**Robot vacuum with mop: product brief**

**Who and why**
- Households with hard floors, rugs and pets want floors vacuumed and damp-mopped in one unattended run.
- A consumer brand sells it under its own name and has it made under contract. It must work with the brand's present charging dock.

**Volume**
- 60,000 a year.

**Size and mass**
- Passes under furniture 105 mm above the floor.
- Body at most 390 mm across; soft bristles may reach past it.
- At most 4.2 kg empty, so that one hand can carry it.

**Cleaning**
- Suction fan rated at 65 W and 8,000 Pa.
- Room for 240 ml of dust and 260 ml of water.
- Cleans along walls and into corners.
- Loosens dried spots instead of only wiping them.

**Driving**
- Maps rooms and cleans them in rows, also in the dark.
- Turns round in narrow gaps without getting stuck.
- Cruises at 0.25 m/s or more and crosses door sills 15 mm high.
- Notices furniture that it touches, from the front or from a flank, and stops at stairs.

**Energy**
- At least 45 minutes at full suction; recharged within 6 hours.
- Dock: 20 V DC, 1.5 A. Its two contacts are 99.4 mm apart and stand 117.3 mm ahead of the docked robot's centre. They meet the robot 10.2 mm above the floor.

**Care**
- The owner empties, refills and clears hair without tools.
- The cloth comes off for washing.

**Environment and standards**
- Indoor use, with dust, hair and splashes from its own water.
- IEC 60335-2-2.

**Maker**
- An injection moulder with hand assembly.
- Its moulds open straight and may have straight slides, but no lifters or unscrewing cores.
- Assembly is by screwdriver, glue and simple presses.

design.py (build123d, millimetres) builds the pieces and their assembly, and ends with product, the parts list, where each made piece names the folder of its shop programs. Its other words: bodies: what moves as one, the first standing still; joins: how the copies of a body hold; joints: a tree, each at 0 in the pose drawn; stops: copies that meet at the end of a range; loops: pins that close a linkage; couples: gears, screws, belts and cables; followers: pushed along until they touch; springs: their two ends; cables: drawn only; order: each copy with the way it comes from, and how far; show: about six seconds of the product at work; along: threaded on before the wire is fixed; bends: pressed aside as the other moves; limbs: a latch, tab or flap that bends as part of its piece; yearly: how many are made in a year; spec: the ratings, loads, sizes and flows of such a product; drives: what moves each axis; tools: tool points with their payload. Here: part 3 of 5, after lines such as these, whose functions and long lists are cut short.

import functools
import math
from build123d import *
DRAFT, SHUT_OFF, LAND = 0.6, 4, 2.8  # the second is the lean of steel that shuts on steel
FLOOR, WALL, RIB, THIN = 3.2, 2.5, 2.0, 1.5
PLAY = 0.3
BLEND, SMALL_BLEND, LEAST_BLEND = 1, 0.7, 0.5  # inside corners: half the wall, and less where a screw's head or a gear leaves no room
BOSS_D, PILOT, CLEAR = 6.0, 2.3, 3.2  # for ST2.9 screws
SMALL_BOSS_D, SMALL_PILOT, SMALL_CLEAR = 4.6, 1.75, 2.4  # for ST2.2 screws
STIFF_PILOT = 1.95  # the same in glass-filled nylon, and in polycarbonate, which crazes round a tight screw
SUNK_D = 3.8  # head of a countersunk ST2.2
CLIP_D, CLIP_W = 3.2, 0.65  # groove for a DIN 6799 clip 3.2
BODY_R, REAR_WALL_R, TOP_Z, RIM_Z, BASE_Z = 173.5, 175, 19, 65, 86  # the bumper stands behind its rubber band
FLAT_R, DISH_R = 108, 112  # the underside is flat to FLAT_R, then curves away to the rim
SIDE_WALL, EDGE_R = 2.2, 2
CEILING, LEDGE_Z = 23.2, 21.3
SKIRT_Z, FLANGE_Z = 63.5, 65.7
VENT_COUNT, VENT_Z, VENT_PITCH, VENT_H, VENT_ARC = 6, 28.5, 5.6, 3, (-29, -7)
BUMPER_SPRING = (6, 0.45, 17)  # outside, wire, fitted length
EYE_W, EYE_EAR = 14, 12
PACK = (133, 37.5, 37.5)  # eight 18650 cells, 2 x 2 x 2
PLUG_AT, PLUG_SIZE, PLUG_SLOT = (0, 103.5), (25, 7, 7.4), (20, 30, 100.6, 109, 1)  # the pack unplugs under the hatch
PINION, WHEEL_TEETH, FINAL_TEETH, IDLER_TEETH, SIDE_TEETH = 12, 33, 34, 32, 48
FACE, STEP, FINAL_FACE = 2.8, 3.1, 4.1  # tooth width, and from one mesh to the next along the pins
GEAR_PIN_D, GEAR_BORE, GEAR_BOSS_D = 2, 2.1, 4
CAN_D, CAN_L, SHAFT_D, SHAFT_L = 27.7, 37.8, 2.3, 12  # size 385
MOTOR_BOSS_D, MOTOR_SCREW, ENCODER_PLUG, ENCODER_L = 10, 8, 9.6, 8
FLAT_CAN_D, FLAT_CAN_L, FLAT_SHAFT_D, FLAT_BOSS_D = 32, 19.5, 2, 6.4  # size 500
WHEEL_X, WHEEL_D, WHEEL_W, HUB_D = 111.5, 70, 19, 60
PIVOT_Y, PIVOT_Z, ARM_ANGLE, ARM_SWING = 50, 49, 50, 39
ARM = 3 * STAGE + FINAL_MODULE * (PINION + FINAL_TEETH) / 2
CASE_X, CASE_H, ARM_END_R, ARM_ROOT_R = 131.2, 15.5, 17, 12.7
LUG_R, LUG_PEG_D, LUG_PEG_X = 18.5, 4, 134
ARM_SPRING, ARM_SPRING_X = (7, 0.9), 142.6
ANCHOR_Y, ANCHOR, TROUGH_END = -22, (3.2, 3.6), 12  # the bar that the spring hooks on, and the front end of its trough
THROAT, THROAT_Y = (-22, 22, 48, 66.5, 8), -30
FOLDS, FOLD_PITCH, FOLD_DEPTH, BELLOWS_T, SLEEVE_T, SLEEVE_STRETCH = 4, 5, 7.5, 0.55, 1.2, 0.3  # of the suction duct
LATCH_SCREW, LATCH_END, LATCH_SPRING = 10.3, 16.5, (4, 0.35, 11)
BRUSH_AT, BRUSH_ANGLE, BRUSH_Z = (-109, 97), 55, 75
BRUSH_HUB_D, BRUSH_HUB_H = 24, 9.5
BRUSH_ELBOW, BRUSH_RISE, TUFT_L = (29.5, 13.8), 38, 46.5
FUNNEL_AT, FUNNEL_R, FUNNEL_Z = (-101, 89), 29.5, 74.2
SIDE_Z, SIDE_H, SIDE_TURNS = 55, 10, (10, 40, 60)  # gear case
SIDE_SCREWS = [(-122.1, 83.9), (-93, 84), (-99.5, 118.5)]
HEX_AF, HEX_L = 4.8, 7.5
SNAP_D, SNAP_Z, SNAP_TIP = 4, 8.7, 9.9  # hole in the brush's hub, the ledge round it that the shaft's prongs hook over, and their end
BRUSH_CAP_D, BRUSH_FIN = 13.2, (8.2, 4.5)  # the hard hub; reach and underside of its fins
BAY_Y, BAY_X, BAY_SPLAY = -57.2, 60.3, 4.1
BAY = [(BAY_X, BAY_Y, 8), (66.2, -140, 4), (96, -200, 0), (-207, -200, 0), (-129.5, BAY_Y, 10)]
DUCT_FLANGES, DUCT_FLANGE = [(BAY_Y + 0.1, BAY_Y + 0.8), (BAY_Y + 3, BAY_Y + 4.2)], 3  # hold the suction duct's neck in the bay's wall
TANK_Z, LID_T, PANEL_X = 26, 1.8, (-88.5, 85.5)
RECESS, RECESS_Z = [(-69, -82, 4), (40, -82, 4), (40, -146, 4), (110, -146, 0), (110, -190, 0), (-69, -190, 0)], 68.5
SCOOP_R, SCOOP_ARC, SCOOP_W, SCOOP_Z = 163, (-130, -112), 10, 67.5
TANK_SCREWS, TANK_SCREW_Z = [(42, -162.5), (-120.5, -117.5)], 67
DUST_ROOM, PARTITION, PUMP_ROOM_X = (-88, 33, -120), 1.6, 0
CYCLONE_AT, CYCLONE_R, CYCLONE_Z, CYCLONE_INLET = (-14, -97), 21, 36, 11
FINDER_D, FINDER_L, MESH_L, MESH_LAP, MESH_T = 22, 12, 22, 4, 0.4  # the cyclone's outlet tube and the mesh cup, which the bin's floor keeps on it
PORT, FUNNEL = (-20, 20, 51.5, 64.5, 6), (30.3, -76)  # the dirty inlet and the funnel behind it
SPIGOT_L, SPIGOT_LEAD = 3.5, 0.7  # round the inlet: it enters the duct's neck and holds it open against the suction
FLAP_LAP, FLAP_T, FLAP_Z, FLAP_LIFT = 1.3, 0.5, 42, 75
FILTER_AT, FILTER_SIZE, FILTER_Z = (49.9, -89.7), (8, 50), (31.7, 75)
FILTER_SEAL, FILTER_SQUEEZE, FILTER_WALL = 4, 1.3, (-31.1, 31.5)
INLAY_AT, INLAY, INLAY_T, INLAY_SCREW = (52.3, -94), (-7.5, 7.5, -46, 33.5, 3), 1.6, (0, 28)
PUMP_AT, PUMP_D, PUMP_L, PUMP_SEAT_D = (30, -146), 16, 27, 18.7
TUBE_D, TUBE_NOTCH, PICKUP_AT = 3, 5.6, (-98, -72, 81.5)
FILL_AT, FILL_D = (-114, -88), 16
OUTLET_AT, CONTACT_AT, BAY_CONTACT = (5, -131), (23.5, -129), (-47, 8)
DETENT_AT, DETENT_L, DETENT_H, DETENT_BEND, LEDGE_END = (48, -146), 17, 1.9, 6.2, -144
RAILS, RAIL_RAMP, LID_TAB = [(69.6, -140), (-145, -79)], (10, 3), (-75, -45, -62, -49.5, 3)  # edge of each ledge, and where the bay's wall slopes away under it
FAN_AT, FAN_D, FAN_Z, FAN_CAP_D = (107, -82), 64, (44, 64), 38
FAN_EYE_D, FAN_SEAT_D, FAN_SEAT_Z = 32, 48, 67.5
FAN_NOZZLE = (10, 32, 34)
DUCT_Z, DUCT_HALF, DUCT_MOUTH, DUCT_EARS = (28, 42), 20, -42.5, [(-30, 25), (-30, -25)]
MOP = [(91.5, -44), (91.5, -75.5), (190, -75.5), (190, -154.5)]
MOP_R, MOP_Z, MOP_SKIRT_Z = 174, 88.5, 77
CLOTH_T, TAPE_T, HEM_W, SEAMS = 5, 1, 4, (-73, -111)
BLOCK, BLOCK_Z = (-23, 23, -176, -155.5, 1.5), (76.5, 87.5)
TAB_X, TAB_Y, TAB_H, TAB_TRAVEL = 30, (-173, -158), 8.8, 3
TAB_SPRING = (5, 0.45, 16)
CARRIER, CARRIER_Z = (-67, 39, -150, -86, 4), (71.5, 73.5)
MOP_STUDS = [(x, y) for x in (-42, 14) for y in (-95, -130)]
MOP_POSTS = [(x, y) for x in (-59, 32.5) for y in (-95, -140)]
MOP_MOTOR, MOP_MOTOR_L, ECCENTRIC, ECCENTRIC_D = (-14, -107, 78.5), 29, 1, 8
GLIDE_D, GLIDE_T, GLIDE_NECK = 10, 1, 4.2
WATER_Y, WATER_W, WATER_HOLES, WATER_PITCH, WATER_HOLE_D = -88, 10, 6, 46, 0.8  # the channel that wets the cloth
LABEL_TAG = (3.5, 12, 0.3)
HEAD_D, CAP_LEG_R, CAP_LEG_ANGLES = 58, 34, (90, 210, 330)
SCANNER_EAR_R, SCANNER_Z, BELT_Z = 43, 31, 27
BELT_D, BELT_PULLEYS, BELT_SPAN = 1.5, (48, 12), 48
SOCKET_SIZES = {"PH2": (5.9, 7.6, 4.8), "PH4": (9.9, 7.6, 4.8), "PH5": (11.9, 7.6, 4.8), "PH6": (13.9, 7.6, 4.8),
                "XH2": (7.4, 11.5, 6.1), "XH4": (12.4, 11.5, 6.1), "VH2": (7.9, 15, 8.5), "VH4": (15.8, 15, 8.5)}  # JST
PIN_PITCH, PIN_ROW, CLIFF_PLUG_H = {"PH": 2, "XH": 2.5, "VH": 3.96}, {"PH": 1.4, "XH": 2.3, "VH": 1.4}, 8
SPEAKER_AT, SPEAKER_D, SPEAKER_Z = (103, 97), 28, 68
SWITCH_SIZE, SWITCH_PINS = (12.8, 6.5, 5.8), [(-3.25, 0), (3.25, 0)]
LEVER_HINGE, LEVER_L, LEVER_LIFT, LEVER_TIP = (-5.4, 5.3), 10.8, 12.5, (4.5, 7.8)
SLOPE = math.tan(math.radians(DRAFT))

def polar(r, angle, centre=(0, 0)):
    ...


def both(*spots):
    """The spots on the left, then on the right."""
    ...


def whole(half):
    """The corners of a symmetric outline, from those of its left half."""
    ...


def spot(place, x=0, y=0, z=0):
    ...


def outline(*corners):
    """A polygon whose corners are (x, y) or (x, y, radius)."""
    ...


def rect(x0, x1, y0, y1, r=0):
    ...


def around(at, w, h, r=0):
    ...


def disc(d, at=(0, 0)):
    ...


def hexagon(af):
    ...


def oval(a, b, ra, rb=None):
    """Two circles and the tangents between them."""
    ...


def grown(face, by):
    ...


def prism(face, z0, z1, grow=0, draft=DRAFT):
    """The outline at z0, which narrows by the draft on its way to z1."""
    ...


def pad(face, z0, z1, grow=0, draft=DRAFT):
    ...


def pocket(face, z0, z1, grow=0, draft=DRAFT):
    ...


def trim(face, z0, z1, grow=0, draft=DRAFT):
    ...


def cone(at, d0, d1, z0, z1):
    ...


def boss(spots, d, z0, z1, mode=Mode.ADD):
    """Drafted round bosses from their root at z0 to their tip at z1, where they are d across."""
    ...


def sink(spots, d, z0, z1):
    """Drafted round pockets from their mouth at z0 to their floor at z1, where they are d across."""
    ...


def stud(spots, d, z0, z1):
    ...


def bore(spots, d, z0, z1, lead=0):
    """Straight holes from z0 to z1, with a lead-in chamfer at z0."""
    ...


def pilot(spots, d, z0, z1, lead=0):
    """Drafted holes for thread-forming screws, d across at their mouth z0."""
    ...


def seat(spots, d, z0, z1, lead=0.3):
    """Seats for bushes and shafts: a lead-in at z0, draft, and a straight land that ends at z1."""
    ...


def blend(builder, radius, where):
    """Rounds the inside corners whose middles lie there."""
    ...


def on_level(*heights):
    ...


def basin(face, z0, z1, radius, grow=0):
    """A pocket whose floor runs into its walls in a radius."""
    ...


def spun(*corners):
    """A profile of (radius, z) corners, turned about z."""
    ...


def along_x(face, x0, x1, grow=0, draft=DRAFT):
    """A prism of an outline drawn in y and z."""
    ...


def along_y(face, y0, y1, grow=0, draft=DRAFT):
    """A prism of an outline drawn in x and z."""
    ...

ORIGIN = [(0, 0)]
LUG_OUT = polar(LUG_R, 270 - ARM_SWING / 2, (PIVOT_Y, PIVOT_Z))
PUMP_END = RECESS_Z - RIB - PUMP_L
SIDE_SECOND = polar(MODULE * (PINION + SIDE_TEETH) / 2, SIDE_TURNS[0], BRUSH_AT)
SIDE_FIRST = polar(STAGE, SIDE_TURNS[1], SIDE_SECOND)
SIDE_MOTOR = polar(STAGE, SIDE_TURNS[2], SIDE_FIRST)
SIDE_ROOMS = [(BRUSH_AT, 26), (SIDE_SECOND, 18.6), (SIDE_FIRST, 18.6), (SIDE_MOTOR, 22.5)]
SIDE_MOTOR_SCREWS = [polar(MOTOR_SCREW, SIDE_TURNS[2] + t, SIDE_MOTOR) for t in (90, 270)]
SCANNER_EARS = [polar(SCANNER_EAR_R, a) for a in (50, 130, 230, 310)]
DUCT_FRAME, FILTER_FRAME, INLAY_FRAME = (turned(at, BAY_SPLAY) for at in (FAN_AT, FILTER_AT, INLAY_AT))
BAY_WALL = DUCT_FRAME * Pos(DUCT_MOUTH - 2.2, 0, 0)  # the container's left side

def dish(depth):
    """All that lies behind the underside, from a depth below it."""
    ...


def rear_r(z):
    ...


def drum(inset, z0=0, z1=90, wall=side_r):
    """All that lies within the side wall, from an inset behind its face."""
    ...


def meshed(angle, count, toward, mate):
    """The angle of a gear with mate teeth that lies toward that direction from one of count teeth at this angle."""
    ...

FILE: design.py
def duct_sections(outer):
    """Sleeve on the deck, deep folds, a neck in the bay's wall and a thin lip that meets the container: the inner or the outer face."""
    wall, thick, first = BELLOWS_T * outer, SLEEVE_T * outer, THROAT_Y - 2
    rows = [(THROAT_Y + 6, thick - SLEEVE_STRETCH), (THROAT_Y, thick - SLEEVE_STRETCH)]
    for k in range(FOLDS):
        crest = first - (k + 0.5) * FOLD_PITCH
        rows += [(crest + way * (half + 0.85 * wall), rise + wall) for way, half, rise in ((1, 1.4, 0), (1, 0.5, FOLD_DEPTH), (-1, 0.5, FOLD_DEPTH), (-1, 1.4, 0))]
    rows += [(BAY_Y + 4, thick), (BAY_Y + 0.1, thick), (BAY_Y - 0.35, wall)]
    return [Plane.XZ.offset(-y) * grown(rect(*THROAT), rise) for y, rise in rows]

def make_suction_duct():
    with BuildPart() as duct:
        loft(duct_sections(True), ruled=True)
        for y0, y1 in DUCT_FLANGES:
            add(along_y(rect(*THROAT), y0, y1, DUCT_FLANGE, 0))
        loft(duct_sections(False), ruled=True, mode=Mode.SUBTRACT)
    return duct.part


# ---------------------------------------------------------------- side brush


def side_case_outline(z0, z1, ears):
    with BuildPart() as block:
        for at, d in SIDE_ROOMS:
            pad(disc(d + 2 * THIN, at), z0, z1)
        for at in SIDE_SCREWS:
            near = min((room[0] for room in SIDE_ROOMS), key=lambda centre: math.dist(centre, at))
            pad(oval(at, near, 3.6), z0, z0 + ears, draft=0)
    return block.part


def make_side_gear_case():
    floor, end = SIDE_Z + SIDE_H, FUNNEL_Z - 0.7
    with BuildPart() as case:
        add(side_case_outline(SIDE_Z, floor + 1.8, RIB))
        boss([BRUSH_AT], 13.8, floor + 1, end)
        for at, d in SIDE_ROOMS:
            basin(disc(d, at), SIDE_Z, floor, SMALL_BLEND)
        blend(case, BLEND, on_level(floor + 1.8))
        for k, at in enumerate((SIDE_FIRST, SIDE_SECOND)):
            face = SIDE_Z + 0.55 + (k + 1) * STEP + FACE
            boss([at], GEAR_BOSS_D, floor + 1, face)
            bore([at], GEAR_PIN_D - 0.02, face, floor + 1, 0.2)
        seat([BRUSH_AT], 9.94, floor, floor + 6.5)
        bore([BRUSH_AT], 7, floor, end)
        bore(SIDE_SCREWS, CLEAR, SIDE_Z, floor)
    return case.part


def make_side_gear_cover():
    with BuildPart() as cover:
        add(side_case_outline(SIDE_Z, SIDE_Z - RIB, -RIB))
        for k, at in enumerate((SIDE_FIRST, SIDE_SECOND)):
            boss([at], GEAR_BOSS_D, SIDE_Z - 1, SIDE_Z + 0.3 + k * STEP)
            bore([at], GEAR_PIN_D - 0.02, SIDE_Z + 0.3 + k * STEP, SIDE_Z - 1.1, 0.2)
        face = SIDE_Z + 0.25 + 2 * STEP
        boss([BRUSH_AT], 7.4, SIDE_Z - 1, face)
        sink([BRUSH_AT], 4.15, face, SIDE_Z)
        bore([SIDE_MOTOR], FLAT_BOSS_D + 0.1, SIDE_Z, SIDE_Z - RIB)
        bore(SIDE_MOTOR_SCREWS, 2.8, SIDE_Z, SIDE_Z - RIB)
        bore(SIDE_SCREWS, CLEAR, SIDE_Z, SIDE_Z - RIB)
    return cover.part


TUFT_FRAMES = [Rot(0, 0, 120 * k) * Pos(BRUSH_ELBOW[0], 0, BRUSH_ELBOW[1]) * Rot(0, 90 - BRUSH_RISE, 0) for k in range(3)]
TUFT_ROOT, TUFT_SECTION = 6, (2.6, 4)
ARM_PATH = [(8, 4.2), (15, 4.6), polar(-TUFT_ROOT - 2, BRUSH_RISE, BRUSH_ELBOW), BRUSH_ELBOW]  # radius and height along an arm


def make_tuft():
    """Bought as a bundle of nylon bristles, which fans out toward its tip."""
    with BuildPart() as tuft:
        root = around((0, 0), *TUFT_SECTION, 1)
        pad(root, -TUFT_ROOT, 2, draft=0)
        for x, y in [(x, y) for x in (-1, 0, 1) for y in (-1.5, -0.5, 0.5, 1.5)]:
            loft([Pos(0.8 * x, 0.8 * y, 1) * disc(0.75), Pos(1.45 * x, 1.45 * y, TUFT_L) * disc(1.4)], ruled=True)
    return tuft.part


def brush_hub_blank():
    reach, low = BRUSH_FIN
    with BuildPart() as hub:
        boss(ORIGIN, 9, HEX_L, 0)
        pad(disc(BRUSH_CAP_D), HEX_L, BRUSH_HUB_H)
        with PolarLocations(0, 6, 30):
            pad(rect(3.5, reach, -THIN / 2, THIN / 2), HEX_L, low)
    return hub.part


def make_side_brush_hub():
    """The hard middle of the brush: it clicks onto the shaft's prongs, and its fins drive the rubber."""
    with BuildPart() as hub:
        add(brush_hub_blank())
        pocket(hexagon(HEX_AF + 0.1), 0, HEX_L)
        pocket(hexagon(HEX_AF + 0.1), 0, 0.5, 0.4, 40)
        bore(ORIGIN, SNAP_D, BRUSH_HUB_H, 0)
        sink(ORIGIN, SNAP_D + 1.6, BRUSH_HUB_H, SNAP_Z)
    return hub.part


def make_side_brush():
    """A dome with three arms, moulded over the hub and the tufts. z = 0 is the hub's base."""
    r, h = BRUSH_HUB_D / 2, BRUSH_HUB_H
    leans, thick = (0, 14, BRUSH_RISE, BRUSH_RISE), (3.4, 3, 4.4, 4.6)
    with BuildPart() as brush:
        add(spun((0, 0), (r, 0), (r - 0.2, 4, 3), (r - 3.2, h - 0.6, 1.5), (0, h - 0.6)).rotate(Axis.Z, 60))
        with PolarLocations(0, 3):
            add(Solid.make_loft([(Pos(x, 0, z) * Rot(0, 90 - lean, 0) * around((0, 0), t, 6, 1)).outer_wire() for (x, z), lean, t in zip(ARM_PATH, leans, thick)], ruled=True))
        with Locations(*TUFT_FRAMES):
            pocket(around((0, 0), *TUFT_SECTION, 1), -TUFT_ROOT, 2, draft=0)
        add(spun((0, 0), (r - 2.4, 0), (r - 2.8, 3), (r - 3.4, BRUSH_FIN[1]), (0, BRUSH_FIN[1])), mode=Mode.SUBTRACT)
        add(brush_hub_blank(), mode=Mode.SUBTRACT)
    return brush.part


# ---------------------------------------------------------------- container for dust and water

TANK_R = rear_r(TANK_Z) + 0.2
INLAY_SCREW_AT = spot(INLAY_FRAME, *INLAY_SCREW)[:2]
CYCLONE_FLOOR, APRON_Y = RECESS_Z - RIB - 0.4, BAY_Y - RIB - 0.6
FLAP_PLANE = Plane(Pos(0, APRON_Y + FLAP_T - (FLAP_Z - CYCLONE_Z - 0.5) * SLOPE, FLAP_Z) * Rot(90 + DRAFT, 0, 0))
GROMMET_AT = (PUMP_ROOM_X - PARTITION / 2, PUMP_AT[1], TANK_Z + TUBE_NOTCH / 2)
CATCH = [(19.8, -167.2), (19.8, -167.9), (22.4, -170.4), (24, -170.2), (24, -167.2)]  # a lug with a ramp, that the mop's tab hooks behind


@functools.cache
def tank_plan():
    """The bay out to the rim, set in where the rear panel lies."""
    with BuildSketch() as plan:
        Circle(TANK_R)
        add(rect(PANEL_X[0] - PLAY, 200, -200, 200), mode=Mode.SUBTRACT)
        Circle(TANK_R - RIB - 0.1)
        add(grown(outline(*BAY), 0.2), mode=Mode.INTERSECT)
    return plan.sketch.face()


@functools.cache
def tank_rooms():
    """Outlines of the rooms for dust, filter and pump, of the whole inside, and of the first two together."""
    right, left, rear = DUST_ROOM
    with BuildSketch() as inner:
        Circle(TANK_R - 2 * RIB - 0.1)
        add(grown(outline(*BAY), 0.2 - RIB), mode=Mode.INTERSECT)
    zones = [rect(right, left, rear, 0), rect(left + PARTITION, 99, rear, 0), rect(PUMP_ROOM_X, 99, -200, rear - PARTITION), rect(-200, 99, -200, 0), rect(right, 99, rear, 0)]
    return [(inner.sketch & zone).faces()[0] for zone in zones]


@functools.cache
def tank_floor(depth):
    """All that lies behind the container's bottom, from a depth below it: the dish, less the mop's recess and the finger scoop."""
    step, (start, end) = min(depth, RIB), SCOOP_ARC
    with BuildSketch() as plan:
        SlotArc(Edge.make_three_point_arc(*[polar(SCOOP_R, a) for a in (start, (start + end) / 2, end)]), SCOOP_W)
    scoop = plan.sketch.face()
    with BuildPart() as floor:
        add(dish(depth))
        basin(outline(*RECESS), BASE_Z + 1, RECESS_Z - step, BLEND, step)
        pocket(scoop, BASE_Z + 1, SCOOP_Z - step, step + 0.2)
    return floor.part


def tank_ports():
    """The dirty inlet in the front wall, and the clean outlet in the left one."""
    x, y, _ = spot(BAY_WALL)
    outlet = around((y, sum(DUCT_Z) / 2), 2 * DUCT_HALF - 6, DUCT_Z[1] - DUCT_Z[0] - 5.5, 2)
    return [along_y(rect(*PORT), BAY_Y + 12, BAY_Y - 4, 0.15), along_x(outlet, x + 26, x - 4.5, 0.25)]


def contact_notch():
    """For the contacts in the left wall; its sides lean, as the mould shuts on them."""
    return BAY_WALL * prism(around((-1, BAY_CONTACT[0]), 6, 12), TANK_Z + BAY_CONTACT[1], TANK_Z - 1, draft=-SHUT_OFF)


def make_tank():
    dust, filtered, pump, inside, _ = tank_rooms()
    above, (thick, wide) = BASE_Z + 1, FILTER_SIZE
    with BuildPart() as tank:
        add(tank_floor(0))
        trim(tank_plan(), TANK_Z, above)
        with BuildPart(mode=Mode.SUBTRACT):  # water fills what the dry rooms leave
            add(tank_floor(RIB))
            trim(inside, TANK_Z, above)
            for dry in (rect(DUST_ROOM[0], 99, DUST_ROOM[2], 0), rect(PUMP_ROOM_X, 99, -200, 0)):
                pocket(dry, above, TANK_Z, PARTITION + (above - TANK_Z) * SLOPE)
        for room, depth in ((dust, RIB), (filtered, RIB + INLAY_T - 0.3), (pump, RIB + INLAY_T - 0.3)):
            with BuildPart(mode=Mode.SUBTRACT):
                add(tank_floor(depth))
                trim(room, TANK_Z, above)
        blend(tank, BLEND, lambda p: p.X > DUST_ROOM[0] - 1 and p.Y > DUST_ROOM[2] - 1 or p.X > PUMP_ROOM_X - 1)
        blend(tank, SMALL_BLEND, lambda p: p.X < PUMP_ROOM_X - 1)
        pocket(rect(DUST_ROOM[1] - 2, DUST_ROOM[1] + 4, DUST_ROOM[2] + 5, BAY_Y - 7), TANK_Z + 3, CYCLONE_Z + THIN)  # air passes over this partition
        pocket(rect(DUST_ROOM[1] - 2, DUST_ROOM[1] + 4, DUST_ROOM[2] + 0.05, BAY_Y - RIB + 0.15), TANK_Z, TANK_Z + 3.2, draft=0)
        with BuildPart(mode=Mode.ADD):
            with Locations(FILTER_FRAME):  # the wall that the filter stands in, and its guides
                pad(rect(-1.3, 1.3, *FILTER_WALL), above, FILTER_Z[0])
                for way in (1, -1):
                    for at in both((thick / 2 + 1.5, way * (wide / 2 + 2.6))):
                        pad(around(at, RIB + 0.2, 7), above, FILTER_Z[0] + 20)
            boss([INLAY_SCREW_AT], SMALL_BOSS_D, above, BASE_Z - 9)
            for y in (-70, -110):  # ribs that carry the cyclone
                pad(around((DUST_ROOM[0] + 1, y), 4, RIB), above, CYCLONE_Z + THIN)
            boss(TANK_SCREWS, 8, above, TANK_Z)
            boss([PUMP_AT], PUMP_SEAT_D + 3.2, RECESS_Z, RECESS_Z - 12)
            boss([(PICKUP_AT[0] + way * 2.6, PICKUP_AT[1]) for way in (1, -1)], 2, above, PICKUP_AT[2] - 6)  # hold the end of the suction tube
            add(tank_floor(1), mode=Mode.INTERSECT)
            trim(tank_plan(), TANK_Z, above, -1)
        sink([PUMP_AT], PUMP_SEAT_D, RECESS_Z - 12, RECESS_Z - RIB)
        blend(tank, SMALL_BLEND, lambda p: math.dist(PUMP_AT, (p.X, p.Y)) < PUMP_SEAT_D / 2 + RIB or abs(p.X - DUST_ROOM[0] - 1) < 3 and p.Z > CYCLONE_Z + RIB)
        blend(tank, LEAST_BLEND, lambda p: p.Z < SKIRT_Z - 10 and any(math.dist(at, (p.X, p.Y)) < 5 for at in TANK_SCREWS))
        with BuildPart(mode=Mode.SUBTRACT):  # rebate for the strip
            with Locations(INLAY_FRAME):
                pad(rect(*INLAY), SKIRT_Z, above, 0.2, 0)
            add(dish(INLAY_T), mode=Mode.SUBTRACT)
        with Locations(FILTER_FRAME):
            sealed = FILTER_SEAL - FILTER_SQUEEZE
            pocket(around((0, 0), thick + 0.8, wide + 2 * sealed), FILTER_Z[0], FILTER_Z[1] + sealed, 0.25)
        pilot([INLAY_SCREW_AT], STIFF_PILOT, BASE_Z, BASE_Z - 7.3)
        sink(TANK_SCREWS, 4.8, TANK_Z, TANK_SCREW_Z - THIN)
        sink(TANK_SCREWS, SUNK_D + 0.2, above, TANK_SCREW_Z)
        bore(TANK_SCREWS, SMALL_CLEAR, TANK_SCREW_Z, TANK_Z, (SUNK_D - SMALL_CLEAR) / 2)
        add(along_y(rect(*THROAT), BAY_Y - 1, BAY_Y + SPIGOT_L, -PLAY))  # the inlet's spigot
        chamfer(tank.faces().sort_by(Axis.Y)[-1].edges(), SPIGOT_LEAD)
        blend(tank, LEAST_BLEND, lambda p: abs(p.Y - BAY_Y) < 0.5 and abs(p.X) < THROAT[1] and THROAT[2] < p.Z < THROAT[3])
        add(tank_ports(), mode=Mode.SUBTRACT)
        # what holds and feeds the mop
        boss(MOP_STUDS, SMALL_BOSS_D + 0.2, RECESS_Z - 1, CARRIER_Z[1] + 0.2)
        pilot(MOP_STUDS, STIFF_PILOT, CARRIER_Z[1] + 0.2, RECESS_Z - 1.1, 0.3)
        for side in (1, -1):
            pad(outline(*[(side * x, y) for x, y in CATCH]), RECESS_Z - 3, CARRIER_Z[0] - PLAY)
        boss([OUTLET_AT], 4, RECESS_Z - 1, CARRIER_Z[0] - PLAY)
        boss([OUTLET_AT], 3, RECESS_Z - 1, RECESS_Z - 8)
        bore([OUTLET_AT], 1.3, CARRIER_Z[0], RECESS_Z - 8)
        pocket(around(CONTACT_AT, 5, 8), RECESS_Z - RIB, RECESS_Z, -0.02, 0)
        pocket(around(GROMMET_AT, 4, TUBE_NOTCH), TANK_Z, TANK_Z + TUBE_NOTCH)  # the pump's suction tube
        add(contact_notch(), mode=Mode.SUBTRACT)
    return tank.part


def make_tank_panel():
    """The black rear wall, flush with the drum."""
    with BuildPart() as panel:
        add(drum(0, TANK_Z - LID_T + 0.4, RIM_Z, rear_r))
        add(cone((0, 0), 2 * (TANK_R - RIB) + 4 * SLOPE, 2 * (TANK_R - RIB - 40 * SLOPE), TANK_Z - 2, TANK_Z + 40).rotate(Axis.Z, 90), mode=Mode.SUBTRACT)
        trim(rect(*PANEL_X, -200, -100), RIM_Z + 1, TOP_Z)
        pocket(around((0, RIB - TANK_R), 8, 1.2), TANK_Z - LID_T, TANK_Z + PLAY)  # room for the gate's mark on the container's top
    return panel.part


def make_tank_top():
    """Glued over the water and the pump; its two straight ledges slide on the bay's walls, and a tongue clicks behind a ridge in the shell."""
    top, (x, y) = TANK_Z - LID_T, DETENT_AT
    with BuildSketch() as plan:
        add(grown(outline(*BAY), 3.2))
        add(rect(RAILS[1][0], RAILS[0][0], LEDGE_END - 5, BAY_Y + 3.2, 4))
        Circle(TANK_R - RIB - 0.7, mode=Mode.INTERSECT)
        add(rect(-200, LEDGE_END, -200, 0), mode=Mode.SUBTRACT)
        add(tank_plan())
        add(grown(tank_rooms()[4], PARTITION / 2), mode=Mode.SUBTRACT)
        add(rect(DUST_ROOM[0] - PARTITION / 2, 99, BAY_Y - 8, 0), mode=Mode.SUBTRACT)
    with BuildPart() as lid:
        pad(plan.sketch, top, TANK_Z, draft=0)
        boss([FILL_AT], FILL_D + 8, TANK_Z - 1, TANK_Z + THIN)
        nail = (FILL_AT[0], FILL_AT[1] - FILL_D)  # room to lift the plug's tab
        pad(oval(FILL_AT, nail, 6), TANK_Z - 1, TANK_Z + THIN)
        pocket(oval(FILL_AT, nail, 4.5), top, top + 1.3, draft=0)
        bore([FILL_AT], FILL_D + 5, top, top + 1.3)
        bore([FILL_AT], FILL_D, top, TANK_Z + THIN)
        boss([(PUMP_AT[0] - 3, PUMP_AT[1])], 2.8, TANK_Z, PUMP_END - 0.05)  # keeps the pump in its seat
        boss(TANK_SCREWS, 4.4, TANK_Z, TANK_SCREW_Z - THIN)
        pilot(TANK_SCREWS, STIFF_PILOT, TANK_SCREW_Z - THIN, TANK_SCREW_Z - 12)
        pocket(Pos(x, y) * outline(*whole([(7, -4), (7, DETENT_L), (5.5, DETENT_L), (5.5, -2.5)])), top, TANK_Z, draft=0)
        add(along_x(outline((y - 2.4, top), (y - 0.8, top - DETENT_H), (y + 0.2, top - DETENT_H), (y + 4.3, top)), x - 3, x + 3, 0, 0))  # holds at 50 degrees, enters at 25
    return lid.part


def make_dust_lid():
    """Presses into the dust room with its seal; a thumb lifts it by the tab that stands out over the front wall."""
    opening, top = tank_rooms()[4], TANK_Z - LID_T
    with BuildPart() as lid:
        pad(opening, top, TANK_Z, PARTITION / 2 - 0.2, 0)
        pad(opening, TANK_Z, TANK_Z + 3, -1.2, 0)
        pocket(opening, TANK_Z, TANK_Z + 3, -2.8, 0)
        with Locations(FILTER_FRAME):  # holds the filter
            pad(rect(-1, 1, FILTER_WALL[0] + 2.5, FILTER_WALL[1] - 3), TANK_Z, TANK_Z + 3, draft=0)
        pad(rect(*LID_TAB), top, TANK_Z, draft=0)
    return lid.part


def make_dust_seal():
    with BuildSketch() as room:
        add(tank_rooms()[4])
        fillet([corner for corner in room.vertices() if corner.X < DUST_ROOM[1] or corner.Y < DUST_ROOM[2] + 1], BLEND)
    with BuildPart() as seal:  # a band on the lid's skirt with a thin lip
        pad(room.sketch, TANK_Z, TANK_Z + 2.6, -0.5, 0)
        pad(room.sketch, TANK_Z + 1, TANK_Z + 1.6, 0.3, 0)
        pocket(tank_rooms()[4], TANK_Z, TANK_Z + 2.6, -1.25, 0)
    return seal.part


def make_cyclone():
    """A roof with a funnel and a scroll: air enters on a tangent, dust spills out on the far side, and air leaves by the tube in the middle."""
    roof, floor, (x, y), (half, throat) = CYCLONE_Z + THIN, CYCLONE_FLOOR, CYCLONE_AT, FUNNEL
    tangent, front = x + CYCLONE_R, APRON_Y - 0.6
    with BuildLine() as scroll:  # from the inlet's lip round to the funnel's left wall
        lip = math.degrees(math.acos(1 - (CYCLONE_INLET + RIB) / CYCLONE_R))
        CenterArc(CYCLONE_AT, CYCLONE_R, lip, 360 - lip)
        FilletPolyline((tangent, y), (tangent, y + 8), (half, throat), (half, front), radius=RIB)
    with BuildLine() as right_wall:
        FilletPolyline((x, y + CYCLONE_R), (-half, throat), (-half, front), radius=RIB)
    with BuildSketch() as walls:
        add([Face(wall.wire().offset_2d(RIB / 2)) for wall in (scroll, right_wall)])
        fillet(walls.vertices().sort_by_distance((x - 9, throat - RIB / 2))[0], BLEND)
    with BuildSketch() as plan:
        add(grown(tank_rooms()[0], -0.35))
        fillet(plan.vertices(), BLEND)
        add(rect(DUST_ROOM[1] - 2, DUST_ROOM[1] + PARTITION, DUST_ROOM[2] + 5.4, BAY_Y - 7.4))
    with BuildPart() as cyclone:
        pad(plan.sketch, CYCLONE_Z, roof, RIB, 0)
        pad(walls.sketch, roof - 1, floor)
        pad(rect(-half, half, APRON_Y - 1.7, APRON_Y), roof - 1, PORT[2] - 0.8)  # carries the flap
        boss([CYCLONE_AT], FINDER_D, roof - 1, CYCLONE_Z + FINDER_L)
        boss([(20, -70), (20, -110)], 3, CYCLONE_Z, TANK_Z + 0.1)  # the lid holds it down
        pad(oval((-76, y), (-46, y), 1), CYCLONE_Z, TANK_Z + 0.1)  # and two fingers lift it out by this fin
        blend(cyclone, SMALL_BLEND, on_level(CYCLONE_Z, roof))
        trim(plan.sketch, TANK_Z, floor + 1, draft=0)
        pocket(rect(x - CYCLONE_R - 3, x - CYCLONE_R + 8, y - 10, y + 8), floor, roof + 10)  # dust spills here
        sink([CYCLONE_AT], FINDER_D - 2.6, CYCLONE_Z, CYCLONE_Z + FINDER_L)
    return cyclone.part


def make_cyclone_floor():
    """Shuts funnel and scroll off from the deep front of the dust room."""
    with BuildPart() as floor:
        pad(rect(-FUNNEL[0] - 1.5, FUNNEL[0] + 1.5, RECESS[0][1] + RIB + 0.2, APRON_Y + 0.1, 1), CYCLONE_FLOOR, CYCLONE_FLOOR + THIN)
    return floor.part


def make_inlet_flap():
    """The air lifts it; when the fan stops it lies on the inlet again and keeps the dirt in."""
    with BuildPart() as flap:
        with BuildSketch(FLAP_PLANE):
            add(rect(PORT[0] - FLAP_LAP, PORT[1] + FLAP_LAP, 0, PORT[3] + FLAP_LAP - FLAP_Z, 1))
        extrude(amount=FLAP_T)
    return flap.part


def make_filter_seal():
    """A foam frame round the filter; its top bar runs from wall to wall under the lid's rib."""
    (thick, wide), (low, high), (rear, front) = FILTER_SIZE, FILTER_Z, FILTER_WALL
    side = wide / 2 + FILTER_SEAL
    frame = outline((rear + 0.3, low - FILTER_SEAL), (front - 0.3, low - FILTER_SEAL), (front - 0.3, low), (side, low), (side, high + FILTER_SEAL, 2.5), (-side, high + FILTER_SEAL, 2.5), (-side, low), (rear + 0.3, low))
    with BuildPart() as seal:
        for end in (thick / 2, -thick / 2):
            add(along_x(frame, 0, end))
            add(along_x(rect(-wide / 2, wide / 2, low, high), end, 0, thick / 2 * SLOPE), mode=Mode.SUBTRACT)
    return seal.part


def make_tank_strip():
    """The turquoise strip in the container's bottom."""
    with BuildPart() as strip:
        add(dish(0))
        add(dish(INLAY_T), mode=Mode.SUBTRACT)
        add(INLAY_FRAME * prism(rect(*INLAY), SKIRT_Z, BASE_Z + 1, 0, 0), mode=Mode.INTERSECT)
        bore([INLAY_SCREW_AT], SMALL_CLEAR, BASE_Z, SKIRT_Z, (SUNK_D - SMALL_CLEAR) / 2)
    return strip.part


def make_fill_plug():
    with BuildPart() as plug:
        r = FILL_D / 2
        add(spun((0, 0), (r + 2.2, 0), (r + 2.2, 1.3), (r + 0.2, 1.3), (r + 0.2, 4.6), (r - 0.5, 5.6), (r - 1.6, 5.6), (r - 1.7, 1.5), (0, 1.5)))
        pad(oval((0, 0), (0, -r - 4), 4), 0, 1.3, draft=0)
        bore(ORIGIN, 0.8, 0, 1.5)  # lets air in as the pump draws water
    return plug.part


def make_tube_grommet():
    """Squeezed into the partition's notch by the container's top."""
    with BuildPart() as grommet:
        pad(around((0, 0), TUBE_NOTCH + 0.7, TUBE_NOTCH + 0.7), -THIN, THIN, draft=0)
        bore(ORIGIN, TUBE_D + 0.1, -THIN, THIN)
    return grommet.part


def make_pump_sleeve():
    return ring(PUMP_SEAT_D + 0.4, PUMP_D - 0.5, 6)


# ---------------------------------------------------------------- fan ducts


def fan_duct_room():
    room = along_x(around((0, sum(DUCT_Z) / 2), 2 * DUCT_HALF - 3.6, DUCT_Z[1] - DUCT_Z[0] - 3.2, 1.5), DUCT_MOUTH - 12, DUCT_HALF - RIB, 0.1)
    return room.fillet(SMALL_BLEND, room.faces().sort_by(Axis.X)[-1].edges())


def make_fan_duct():
    """Leads from the container's outlet to the fan's eye."""
    with BuildPart() as duct:
        pad(rect(DUCT_MOUTH, DUCT_HALF, -DUCT_HALF, DUCT_HALF, 1.5), DUCT_Z[1], DUCT_Z[0])
        pad(oval(*DUCT_EARS, 4), DUCT_Z[1], DUCT_Z[1] - RIB, draft=0)
        add(fan_duct_room(), mode=Mode.SUBTRACT)
        bore(ORIGIN, FAN_EYE_D, DUCT_Z[1], DUCT_Z[1] - 3)
        bore(DUCT_EARS, CLEAR, DUCT_Z[1], DUCT_Z[1] - RIB)
    return duct.part


def make_duct_gasket():
    mouth = around((0, 0), 2 * DUCT_HALF, DUCT_Z[1] - DUCT_Z[0], 1.5)
    with BuildPart() as gasket:
        pad(mouth, 0, 3, draft=0)
        pocket(around((0, 0), 2 * DUCT_HALF - 6.2, DUCT_Z[1] - DUCT_Z[0] - 6.2, 1), 0, 3, draft=0)
    return gasket.part


def ring(outer, inner, height):
    with BuildPart() as part:
        Cylinder(outer / 2, height, align=(Align.CENTER, Align.CENTER, Align.MIN))
        Hole(inner / 2)
    return part.part


def make_fan_seal():
    return ring(2 * DUCT_HALF, FAN_EYE_D, 3)


def make_fan_cushion():
    return ring(FAN_SEAT_D - 0.4, FAN_CAP_D + 0.1, 4)


def make_exhaust_foam():
    z0, z1, inner = CEILING + 1, SKIRT_Z - 2, REAR_WALL_R - 6.5
    with BuildPart() as foam:
        revolve(Rot(0, 0, VENT_ARC[0] - 3) * (Plane.XZ * outline((inner, z0), (rear_r(z0) - SIDE_WALL, z0), (rear_r(z1) - SIDE_WALL, z1), (inner, z1))), Axis.Z, VENT_ARC[1] - VENT_ARC[0] + 4)
    return foam.part


# ---------------------------------------------------------------- mop


@functools.cache
def mop_plan():
    with BuildSketch() as plan:
        add(outline(*whole(MOP)))
        Circle(MOP_R, mode=Mode.INTERSECT)
        corners = lambda test: [v for v in plan.vertices() if test(abs(v.X), v.Y)]
        fillet(corners(lambda x, y: y < MOP[3][1] + 0.1), 50)
        fillet(corners(lambda x, y: x > MOP[1][0] + 1 and y > MOP[1][1] - 0.1), 13)
        fillet(corners(lambda x, y: y > MOP[0][1] - 0.1), 13)
        fillet(corners(lambda x, y: x < MOP[1][0] + 0.1 and abs(y - MOP[1][1]) < 0.1), 6)
    return plan.sketch.face()


TAPES = both((62, -62), (105, -108), (45, -140))  # hook tape
TAPE_SIZE, MOP_GATE = (36, 16), (0, -62)


def water_plan(half):
    """A T: from under the container's nozzle forward, and across the cloth."""
    reach = (WATER_HOLES - 1) / 2 * WATER_PITCH
    with BuildSketch() as plan:
        add([oval((-reach, WATER_Y), (reach, WATER_Y), half), oval(OUTLET_AT, (OUTLET_AT[0], WATER_Y), half)])
    return plan.sketch.face()


def make_mop_plate():
    """Carries the cloth; its skirt follows the underside, and a fork inside takes the eccentric."""
    skin, (x, y, z) = MOP_Z - RIB, MOP_MOTOR
    with BuildPart() as plate:
        pad(mop_plan(), MOP_Z, MOP_SKIRT_Z)
        basin(mop_plan(), MOP_SKIRT_Z, skin, BLEND, -RIB)
        with BuildPart(mode=Mode.SUBTRACT):
            add(dish(-0.9))
            pad(disc(2 * FLAT_R + 36), MOP_SKIRT_Z - 1, skin, draft=0)
            trim(disc(2 * MOP_R + 4), MOP_SKIRT_Z - 1, skin, draft=0)
        boss(MOP_POSTS, 5.4, skin + 1, CARRIER_Z[1] + 0.1 + GLIDE_T)
        pilot(MOP_POSTS, SMALL_PILOT, CARRIER_Z[1] + 0.1 + GLIDE_T, skin - 1, 0.3)
        for way in (1, -1):
            pad(around((x + way * (ECCENTRIC_D / 2 + 1.1), y + 5), 2.2, 7), skin + 1, z - 3)
        pad(around((x, y + 11.3), ECCENTRIC_D + 4, 1.6), skin + 1, z - 3)  # keeps the eccentric on its shaft
        boss([MOP_GATE], 6, MOP_Z, MOP_Z + TAPE_T)
        boss([OUTLET_AT], 8, skin + 1, CARRIER_Z[1] + 0.4)  # a standpipe catches the water, keeps it from motor and contacts, and gives it the head to reach every hole
        blend(plate, SMALL_BLEND, lambda p: on_level(skin)(p) and CARRIER[0] < p.X < CARRIER[1] and CARRIER[2] < p.Y < CARRIER[3])
        sink([OUTLET_AT], 5.6, CARRIER_Z[1] + 0.4, skin + 1)
        pocket(water_plan(WATER_W / 2), MOP_Z, skin + 1, draft=0)
    return plate.part


def make_water_rail():
    """Closes the plate's channel; its fine holes share out the water, and the cloth draws it from them."""
    with BuildPart() as rail:
        pad(water_plan(WATER_W / 2 + WALL), MOP_Z, MOP_Z + TAPE_T, draft=0)
        pad(water_plan(WATER_W / 2 - 0.05), MOP_Z, MOP_Z - 0.5, draft=0)  # a tongue locates it for gluing
        pocket(water_plan(WATER_W / 2 - 1), MOP_Z, MOP_Z - 0.5, draft=0)
        with Locations((0, WATER_Y)), GridLocations(WATER_PITCH, 0, WATER_HOLES, 1):
            bore(ORIGIN, WATER_HOLE_D, MOP_Z, MOP_Z + TAPE_T)
    return rail.part


def make_mop_glide():
    """Its flange slides on the carrier and its neck in the carrier's slot."""
    with BuildPart() as glide:
        stud(ORIGIN, GLIDE_D, 0, GLIDE_T)
        stud(ORIGIN, GLIDE_NECK, 0, CARRIER_Z[0] - CARRIER_Z[1] - 0.2)
        bore(ORIGIN, SMALL_CLEAR, GLIDE_T, -3)
    return glide.part


def make_mop_label():
    with BuildPart() as label:
        pad(rect(0, LABEL_TAG[0], -LABEL_TAG[1], 0), 0, LABEL_TAG[2], draft=0)
    return label.part


def make_hook_tape():
    with BuildPart() as tape:
        pad(around((0, 0), *TAPE_SIZE, 2), 0, TAPE_T, draft=0)
    return tape.part


def make_mop_cloth():
    with BuildPart() as cloth:
        pad(mop_plan(), 0, CLOTH_T, -1.2, 0)
    return cloth.part


def make_mop_stitching():
    """The overlocked edge and the two rows of stitches across the cloth."""
    with BuildPart() as thread:
        pad(mop_plan(), -0.8, CLOTH_T + 0.4, -0.2, 0)
        fillet(thread.faces().sort_by(Axis.Z)[-1].edges(), 1.5)
        pocket(mop_plan(), -1, CLOTH_T + 1, -HEM_W, 0)
        pocket(mop_plan(), 0, CLOTH_T, -1.2, 0)
        with BuildPart(mode=Mode.ADD):
            for y in SEAMS:
                pad(around((0, y), 2 * MOP_R, 1), CLOTH_T, CLOTH_T + 0.2, draft=0)
            trim(mop_plan(), 0, CLOTH_T + 1, -2, 0)
    return thread.part


TAB_LEG = (17, 22, -167, -164)  # reaches through the carrier to the catch
BLOCK_SCREWS = [(0, sum(TAB_Y) / 2 + way * 6) for way in (1, -1)]


def make_mop_carrier():
    """Slides under four studs on the container, and carries the plate, its motor and the tabs."""
    (low, high), (x, y, z), (x0, x1, y0, y1, r) = CARRIER_Z, MOP_MOTOR, BLOCK
    with BuildPart() as carrier:
        pad(rect(*CARRIER), low, high, draft=0)
        pad(rect(x0 - 1, x1 + 1, y0 + 0.5, CARRIER[2] + 1, r), low, high, draft=0)
        pad(rect(x0 - 1, x1 + 1, y0 + 0.5, y1, r), high, BLOCK_Z[0])
        basin(rect(-14, 14, y0 + 2.2, y1 - 1.6, r), low, BLOCK_Z[0] - RIB, SMALL_BLEND)
        for runner in (-50, -3):
            pad(around((runner, -118), RIB, 56), low, RECESS_Z + 0.1, draft=0)
        for sx, sy in MOP_STUDS[1::2]:
            pocket(oval((sx, sy + 0.1), (sx, CARRIER[3] + 5), SMALL_BOSS_D / 2 + PLAY), low, high, draft=0)
        for px, py in MOP_POSTS:
            pocket(oval((px - ECCENTRIC - 0.1, py), (px + ECCENTRIC + 0.1, py), GLIDE_NECK / 2 + 0.1), low, high, draft=0)
        pad(rect(x - 7.6, x + 7.6, y - MOP_MOTOR_L - 1.6, y + 1.6), low + 1, z + 1)
        blend(carrier, SMALL_BLEND, lambda p: on_level(low, high)(p) and p.Y > CARRIER[2])
        pocket(rect(x - 6.02, x + 6.02, y - MOP_MOTOR_L - 0.02, y + 0.02), z + 1, high)
        pocket(rect(x - 4.2, x + 4.2, y - MOP_MOTOR_L - 4, y + 3), z + 1, z - 2.5)
        pocket(rect(x - 8, x + 8, y + 2, y + 9), low, high, draft=0)
        bore([OUTLET_AT], 5, low, high)
        pocket(around(CONTACT_AT, 5, 8), low, high, -0.02, 0)
        for side in (1, -1):
            pocket(rect(*sorted((side * (TAB_LEG[0] - TAB_TRAVEL), side * TAB_LEG[1])), TAB_LEG[2] - 0.2, TAB_LEG[3] + 0.2), low, BLOCK_Z[0], 0.05)
        bore(BLOCK_SCREWS, SMALL_CLEAR, BLOCK_Z[0], low)
    return carrier.part


def tab_tunnel():
    """Its two mouths flare, as the mould shuts on their edges."""
    low, high, (rear, front) = BLOCK_Z[0], BLOCK_Z[0] + TAB_H + 0.25, TAB_Y
    with BuildPart() as tunnel:
        pad(rect(*BLOCK[:2], rear - PLAY, front + PLAY), low, high)
        fillet(tunnel.faces().sort_by(Axis.Z)[-1].edges().sort_by(SortBy.LENGTH)[2:], BLEND)
        for at in both((BLOCK[1], (rear + front) / 2)):
            pad(around(at, 1.4, front - rear + 2 * PLAY), high, low, draft=-SHUT_OFF)
    return tunnel.part


def make_mop_block():
    """The cover over the tabs and their spring."""
    low, high = BLOCK_Z
    with BuildPart() as block:
        pad(rect(*BLOCK), low, high)
        chamfer(block.faces().sort_by(Axis.Z)[-1].outer_wire().edges(), 1)
        add(tab_tunnel(), mode=Mode.SUBTRACT)
        boss(BLOCK_SCREWS, SMALL_BOSS_D, high - 1, low)
        for way in (1, -1):  # keep the spring in line
            pad(around((0, sum(TAB_Y) / 2 + way * 3.8), RIB, 2), high - 1, low + 1)
        pilot(BLOCK_SCREWS, SMALL_PILOT, low, high - RIB, 0.3)
    return block.part

def make_mop_tab():
    """A hollow, ribbed finger piece; z = 0 lies on the carrier, y = 0 is its middle."""
    half, inner = (TAB_Y[1] - TAB_Y[0]) / 2, TAB_SPRING[2] / 2
    leg = (TAB_LEG[3] - TAB_LEG[2]) / 2
    with BuildPart() as tab:
        pad(outline((inner, -half, 1), (TAB_X, -half, 2), (TAB_X, half, 2), (inner, half, 1)), 0, TAB_H)
        fillet(tab.faces().sort_by(Axis.Z)[-1].edges(), SMALL_BLEND)  # clears the tunnel's corners
        for y in (-3.6, 0, 3.6):
            pad(disc(1.8, (TAB_X - 0.2, y)), 0, TAB_H - BLEND)
        basin(rect(BLOCK[1] - 1, TAB_X - 1.7, 1.7 - half, half - 1.7, BLEND), TAB_H, THIN, SMALL_BLEND)
        basin(rect(inner + 1.7, BLOCK[1] - 2.7, 1.7 - half, half - 1.7, BLEND), TAB_H, THIN, SMALL_BLEND)
        pad(rect(TAB_LEG[0], TAB_LEG[1], -leg, leg), 0, RECESS_Z + 0.4 - BLOCK_Z[0])
    return tab.part


def make_eccentric():
    with BuildPart() as cam:
        pad(disc(ECCENTRIC_D - 0.2, (0, ECCENTRIC)), 0, 6)
        with BuildSketch():
            Circle(1.48)
            add(rect(-2, 2, 0.98, 2), mode=Mode.SUBTRACT)  # for an N30's D shaft
        extrude(amount=6, mode=Mode.SUBTRACT)
    return cam.part


# ---------------------------------------------------------------- bought parts


def pan_screw(d, length, head, high, point):
    with BuildPart() as screw:
        add(spun((0, -length), (0.3 if point > 1 else d / 2 - point, -length), (d / 2, point - length), (d / 2, 0), (head / 2, 0), (head / 2, 0.55 * high), (0.33 * head, high), (0, high)))
        with PolarLocations(0, 2, 0, 180):
            pocket(around((0, 0), 0.56 * head, 0.13 * head), high, 0.35 * high, draft=0)
    return screw.part


def make_screw():
    return pan_screw(2.9, 9.5, 5.5, 2.4, 2.3)


def make_long_screw():
    return pan_screw(2.9, 13, 5.5, 2.4, 2.3)


def make_small_screw():
    return pan_screw(2.2, 6.5, 4.2, 1.8, 1.75)


def make_long_small_screw():
    return pan_screw(2.2, 9.5, 4.2, 1.8, 1.75)


def make_switch_screw():
    return pan_screw(1.8, 10, 3.4, 1.4, 1.2)


def make_motor_screw():
    return pan_screw(2.5, 5, 5, 2.1, 0.3)


def make_sunk_screw():
    """ISO 7050 ST2.2 x 6.5; z = 0 is the top of its head."""
    with BuildPart() as screw:
        add(spun((0, -6.5), (0.3, -6.5), (1.1, -4.8), (1.1, 1.1 - SUNK_D / 2), (SUNK_D / 2, 0), (0, 0)))
        with PolarLocations(0, 2, 0, 180):
            pocket(around((0, 0), 2, 0.5), 0, -0.7, draft=0)
    return screw.part


def dowel(d, length):
    with BuildPart() as pin:
        Cylinder(d / 2, length, align=(Align.CENTER, Align.CENTER, Align.MIN))
        chamfer(pin.edges().filter_by(GeomType.CIRCLE), 0.2)
    return pin.part


def coil(outer, wire, length):
    return ring(outer, outer - 2 * wire, length)


ARM_SPRING_ENDS = (ANCHOR_Y + ANCHOR[0] / 2 + 0.1, LUG_OUT[0] - LUG_PEG_D / 2 - 0.1)
ARM_SPRING_L = ARM_SPRING_ENDS[1] - ARM_SPRING_ENDS[0]


def make_arm_spring():
    return coil(*ARM_SPRING, ARM_SPRING_L)


def make_bumper_spring():
    return coil(*BUMPER_SPRING)


def make_latch_spring():
    return coil(*LATCH_SPRING)


def make_tab_spring():
    return coil(*TAB_SPRING)


def make_e_clip():
    with BuildPart() as clip:
        add(ring(7, CLIP_D, 0.6))
        pocket(outline((0, 1.3), (1, 1.3), (4, 2.4), (4, -2.4), (1, -1.3), (0, -1.3)), 0, 0.6, draft=0)
    return clip.part


def can_motor(d, length, boss_d, shaft, screws, tail=0):
    """A brushed motor: its face lies on z = 0, its can at -z."""
    with BuildPart() as motor:
        add(spun((0, 0), (d / 2, 0, 0.9), (d / 2, 4 - length), (d / 2 - 0.5, 4 - length), (d / 2 - 0.5, -length), (0, -length)))
        stud(ORIGIN, boss_d, -length - 2, 1.8)
        for at in both((0.33 * d, 0)):  # terminals
            pad(around(at, 0.5, 2.6), -length, -length - 3, draft=0)
        if tail:  # encoder board with two Hall sensors and a plug
            pad(disc(d - 2), -length - 2, -length - 3, draft=0)
            pad(around((-ENCODER_PLUG, 0), 4.5, 13), -length - 3, -length - tail, draft=0)
            for angle in (45, -45):
                pad(around(polar(9, angle), 3, 3), -length - 3, -length - 6, draft=0)
        bore(ORIGIN, shaft + 0.04, 2, -length - 3 if tail else -3)
        bore(screws, 2.5, 0, -4)
    return motor.part


MOTOR_HOLES = [(0, MOTOR_SCREW), (0, -MOTOR_SCREW)]


def make_wheel_motor():
    return can_motor(CAN_D, CAN_L, MOTOR_BOSS_D, SHAFT_D, MOTOR_HOLES, ENCODER_L)


def make_wheel_motor_shaft():
    with BuildPart() as shaft:
        stud(ORIGIN, SHAFT_D, -CAN_L - 6, SHAFT_L)
        stud(ORIGIN, 13, -CAN_L - 6, -CAN_L - 3.5)  # magnet disc of the encoder
    return shaft.part


def make_gear_motor():
    """N30 with its gearbox."""
    with BuildPart() as motor:
        pad(around((0, 0), 12, 10), 0, -9, draft=0)
        with BuildSketch(Plane.XY.offset(-MOP_MOTOR_L)):
            Circle(6)
            Rectangle(12, 10, mode=Mode.INTERSECT)
        extrude(amount=MOP_MOTOR_L - 9)
        stud(ORIGIN, 4, -MOP_MOTOR_L - 1, 0.8)
        for at in both((3.4, 0)):
            pad(around(at, 0.4, 1.5), -MOP_MOTOR_L, -MOP_MOTOR_L - 3, draft=0)
        bore(ORIGIN, 3.04, 1, -3)
    return motor.part


def make_gear_motor_shaft():
    with BuildPart() as shaft:
        stud(ORIGIN, 3, -2.9, 10)
        pocket(rect(-2, 2, 1, 2), 1.5, 10, draft=0)
    return shaft.part


def make_fan():
    """Brushless blower with its driver: the eye faces -z, the nozzle +x."""
    (low, high), (y0, y1, end) = FAN_Z, FAN_NOZZLE
    with BuildPart() as fan:
        add(spun((0, low), (FAN_D / 2, low, 3), (FAN_D / 2, high, 3), (FAN_CAP_D / 2, high), (FAN_CAP_D / 2, high + 8, 2), (0, high + 8)))
        pad(rect(0, end, y0, y1 - 0.2), low + 0.5, high - 0.5, draft=0)
        bore(ORIGIN, FAN_D - 3.6, low + 1.8, high - 1.8)
        pocket(rect(0, end + 1, y0 + THIN, y1 - 2), low + 2.2, high - 2.2, draft=0)
        bore(ORIGIN, FAN_EYE_D - 4, low, low + 2)
        bore(ORIGIN, 4.06, high - 2, high + 6)
    return fan.part


def make_fan_impeller():
    low, high = FAN_Z[0] + 2.6, FAN_Z[1] - 2.6
    with BuildPart() as impeller:
        add(spun((0, low + 5), (4, low + 5), (10, high - 1.2), (26, high - 1.2), (26, high), (2, high), (2, high + 8.4), (0, high + 8.4)))
        with PolarLocations(0, 11):
            pad(oval((13, 0), polar(25, -32), 0.5), low + 0.5, high - 0.5, draft=0)
        add(spun((14, low), (26, low), (26, low + 1), (14, low + 1)))
    return impeller.part


SCANNER_MOTOR = (-BELT_SPAN, 0)


def make_scanner_base():
    """Base of the laser scanner, with the spigot of its bearing and the motor that turns the head."""
    with BuildPart() as base:
        pad(oval((0, 0), SCANNER_MOTOR, 33, 14), SCANNER_Z, SCANNER_Z + RIB, draft=0)
        for at in SCANNER_EARS:
            pad(oval((0, 0), at, 9, 4.5), SCANNER_Z, SCANNER_Z + RIB, draft=0)
        stud(ORIGIN, 22.5, SCANNER_Z, SCANNER_Z - 1.5)
        stud(ORIGIN, 20.02, SCANNER_Z, SCANNER_Z - 8.5)
        bore(ORIGIN, 12, SCANNER_Z - 8.5, SCANNER_Z)
        pad(around((-8, 24), 14, 7), SCANNER_Z + RIB, SCANNER_Z + 7, draft=0)  # socket
        stud([SCANNER_MOTOR], 24.4, SCANNER_Z + RIB, SCANNER_Z + 14.3)  # size 300 motor
        bore([SCANNER_MOTOR], 2.04, SCANNER_Z, SCANNER_Z + 6)
        bore(SCANNER_EARS, CLEAR, SCANNER_Z, SCANNER_Z + RIB)
    return base.part


def belt_groove(d):
    return Solid.make_torus(d / 2, BELT_D / 2 + 0.02, Plane.XY.offset(BELT_Z))


def make_scanner_head():
    with BuildPart() as head:
        add(spun((0, 3.4), (HEAD_D / 2, 3.4, 2), (HEAD_D / 2, BELT_Z - 3), (BELT_PULLEYS[0] / 2 + 0.4, BELT_Z - 3), (BELT_PULLEYS[0] / 2 + 0.4, SCANNER_Z - 1), (0, SCANNER_Z - 1)))
        add(belt_groove(BELT_PULLEYS[0]), mode=Mode.SUBTRACT)
        bore(ORIGIN, 31.98, SCANNER_Z, SCANNER_Z - 8.5)
        bore(ORIGIN, 28, SCANNER_Z, SCANNER_Z - 10)
        for x, d in ((-11, 6), (11, 8)):  # laser and lens
            add(along_y(disc(d, (x, 10)), 21, HEAD_D, 0, 0), mode=Mode.SUBTRACT)
    return head.part


def make_scanner_pulley():
    with BuildPart() as pulley:
        stud(ORIGIN, BELT_PULLEYS[1] + 0.8, BELT_Z - 2, BELT_Z + 2)
        stud(ORIGIN, 2, BELT_Z, SCANNER_Z + 5.9)
        add(belt_groove(BELT_PULLEYS[1]), mode=Mode.SUBTRACT)
    return pulley.part


def make_scanner_belt():
    path = (Pos(0, 0, BELT_Z) * oval((0, 0), SCANNER_MOTOR, BELT_PULLEYS[0] / 2, BELT_PULLEYS[1] / 2)).outer_wire()
    with BuildPart() as belt:
        sweep(Plane(path @ 0, z_dir=path % 0) * disc(BELT_D), path)
    return belt.part


def make_battery():
    """Eight 18650 cells and their protection board in a shrink sleeve."""
    length, width, height = PACK
    with BuildPart() as pack:
        add(along_x(rect(-width / 2, width / 2, 0, height, 9), -length / 2, length / 2, 0, 0))
        chamfer(pack.faces().filter_by(Axis.X).edges(), 1)
    return pack.part


def make_battery_plug():
    """Plug and socket, mated; the latch lies on one side."""
    length, width, height = PLUG_SIZE
    with BuildPart() as plug:
        pad(around((0, 0), length, width), 0, height, draft=0)
        pocket(rect(-4.2, -3.8, -width, width), height - 0.4, height, draft=0)
        pad(rect(-9, 1, -width / 2 - 1.4, 0), height / 2 - 1.7, height / 2 + 1.7, draft=0)
    return plug.part


def make_switch():
    length, height, thick = SWITCH_SIZE
    with BuildPart() as case:
        pad(rect(-length / 2, length / 2, -1.5, height - 1.5, 0.4), 0, thick, draft=0)
        for x in (-5.08, 0, 5.08):  # terminals
            pad(rect(x - 0.25, x + 0.25, -5, -1), thick / 2 - 0.6, thick / 2 + 0.6, draft=0)
        for z in (0.5, thick - 1.2):  # cheeks of the lever's hinge
            pad(rect(LEVER_HINGE[0] - 0.8, LEVER_HINGE[0] + 0.8, height - 2, LEVER_HINGE[1] + 0.6), z, z + 0.7, draft=0)
        bore(SWITCH_PINS, 2, 0, thick)
    return case.part


def make_switch_lever():
    with BuildPart() as lever:
        pad(rect(0, LEVER_L, -0.15, 0.15), SWITCH_SIZE[2] / 2 - 1.6, SWITCH_SIZE[2] / 2 + 1.6, draft=0)
    return lever.part


def make_key_switch():
    with BuildPart() as switch:
        pad(around((0, 0), 6, 6), 0, 3.5, draft=0)
        stud(ORIGIN, 3.5, 3, 7)
    return switch.part


def socket(kind):
    """A keyed side-entry socket with its plug; the board's edge lies at x = 0."""
    width, depth, height = SOCKET_SIZES[kind]
    with BuildPart() as housing:
        pad(rect(-depth, 0, -width / 2, width / 2), 0, height, draft=0)
        pad(rect(0, 2, 0.6 - width / 2, width / 2 - 0.6), 0.5, height - 0.4, draft=0)
        pocket(rect(-3, 0, -1, 1), height - 0.5, height, draft=0)
    return housing.part


def make_cliff_socket():
    """The same for entry from the top."""
    width = SOCKET_SIZES["PH4"][0]
    with BuildPart() as housing:
        pad(around((0, 0), width, 4.5), 0, 6, draft=0)
        pad(around((0, 0), width - 1.2, 3.6), 6, CLIFF_PLUG_H, draft=0)
    return housing.part


def make_eye():
    """Infrared module with an ear for one screw; it looks along +y."""
    with BuildPart() as eye:
        pad(rect(-EYE_W / 2, EYE_W / 2, -8, 0, 1), 0, 8, draft=0)
        pad(oval((0, -6), (0, -EYE_EAR), 3.2), 0, THIN, draft=0)
        add([along_y(disc(4, (x, 4)), -1, 1, 0, 0) for x in (-3.2, 3.2)])
        bore([(0, -EYE_EAR)], SMALL_CLEAR, 0, THIN)
    return eye.part


def make_speaker():
    with BuildPart() as speaker:
        add(spun((0, 1.5), (5, 1.5), (12, 0.4), (12, 0), (SPEAKER_D / 2, 0), (SPEAKER_D / 2, 2.6), (6.75, 2.6), (6.75, 5), (0, 5)))
    return speaker.part


def make_filter():
    (thick, wide), (low, high) = FILTER_SIZE, FILTER_Z
    with BuildPart() as pack:
        pad(around((0, 0), thick, wide), low, high, draft=0)
        for way in (1, -1):
            with Locations(*[(0, 4 * k + way) for k in range(-4, 5)]):
                pocket(outline((way * thick / 2, -1.5), (way * thick / 2, 1.5), (-way * (thick / 2 - 1.5), 0)), low + 2.5, high - 2.5, draft=0)
    return pack.part


def make_mesh_filter():
    with BuildPart() as cup:
        stud(ORIGIN, FINDER_D + 2 * MESH_T, 0, MESH_L)
        bore(ORIGIN, FINDER_D, 0, MESH_L - MESH_T)
        with PolarLocations(FINDER_D / 2, 18):
            pocket(around((0, 0), 2, 2.6), MESH_LAP + 0.5, MESH_L - 1, draft=0)
    return cup.part


def make_antenna():
    with BuildPart() as foil:
        pad(around((0, 0), 8, 30, 1), 0, 0.3, draft=0)
        stud([(0, 12)], 2.4, 0, 1.4)  # where its lead is soldered on
    return foil.part


def make_pump():
    """Diaphragm pump: its head stands on z = 0 with two nipples at the far end."""
    with BuildPart() as pump:
        stud(ORIGIN, PUMP_D, 0, PUMP_L)
        chamfer(pump.edges().filter_by(GeomType.CIRCLE), 0.5)
        add([along_x(disc(2.6, (y, PUMP_L - 4)), -PUMP_D / 2 - 4, 0, 0, 0) for y in (-3.5, 3.5)])
        pad(around((3, 0), 3, 6), PUMP_L, PUMP_L + 1.5, draft=0)
    return pump.part


def contact_block(w, h, depth, count):
    """An insulator with a row of contacts on its face, which is z = 0."""
    with BuildPart() as block:
        pad(around((0, 0), w, h), -0.3, -depth, draft=0)
        stud([(0, (k - (count - 1) / 2) * h / count) for k in range(count)], 1.8, -0.3, 0)
    return block.part


# ---------------------------------------------------------------- where everything sits

SIDES = (1, -1)  # left, right
TO_X, TO_Y = Rot(0, 90, 0), Rot(-90, 0, 0)  # turn a piece's z along +x and +y
ARM_FRAMES = [Plane((s * CASE_X, PIVOT_Y, PIVOT_Z), x_dir=(0, *polar(1, 180 - ARM_ANGLE)), z_dir=(s, 0, 0)).location for s in SIDES]
WHEEL_FRAMES = [arm * Pos(ARM, 0, WHEEL_X - CASE_X) for arm in ARM_FRAMES]
ARM_GEAR_ANGLES = [0]
for mate in (WHEEL_TEETH, WHEEL_TEETH, WHEEL_TEETH, FINAL_TEETH):
    ARM_GEAR_ANGLES.append(meshed(ARM_GEAR_ANGLES[-1], PINION, 0, mate))
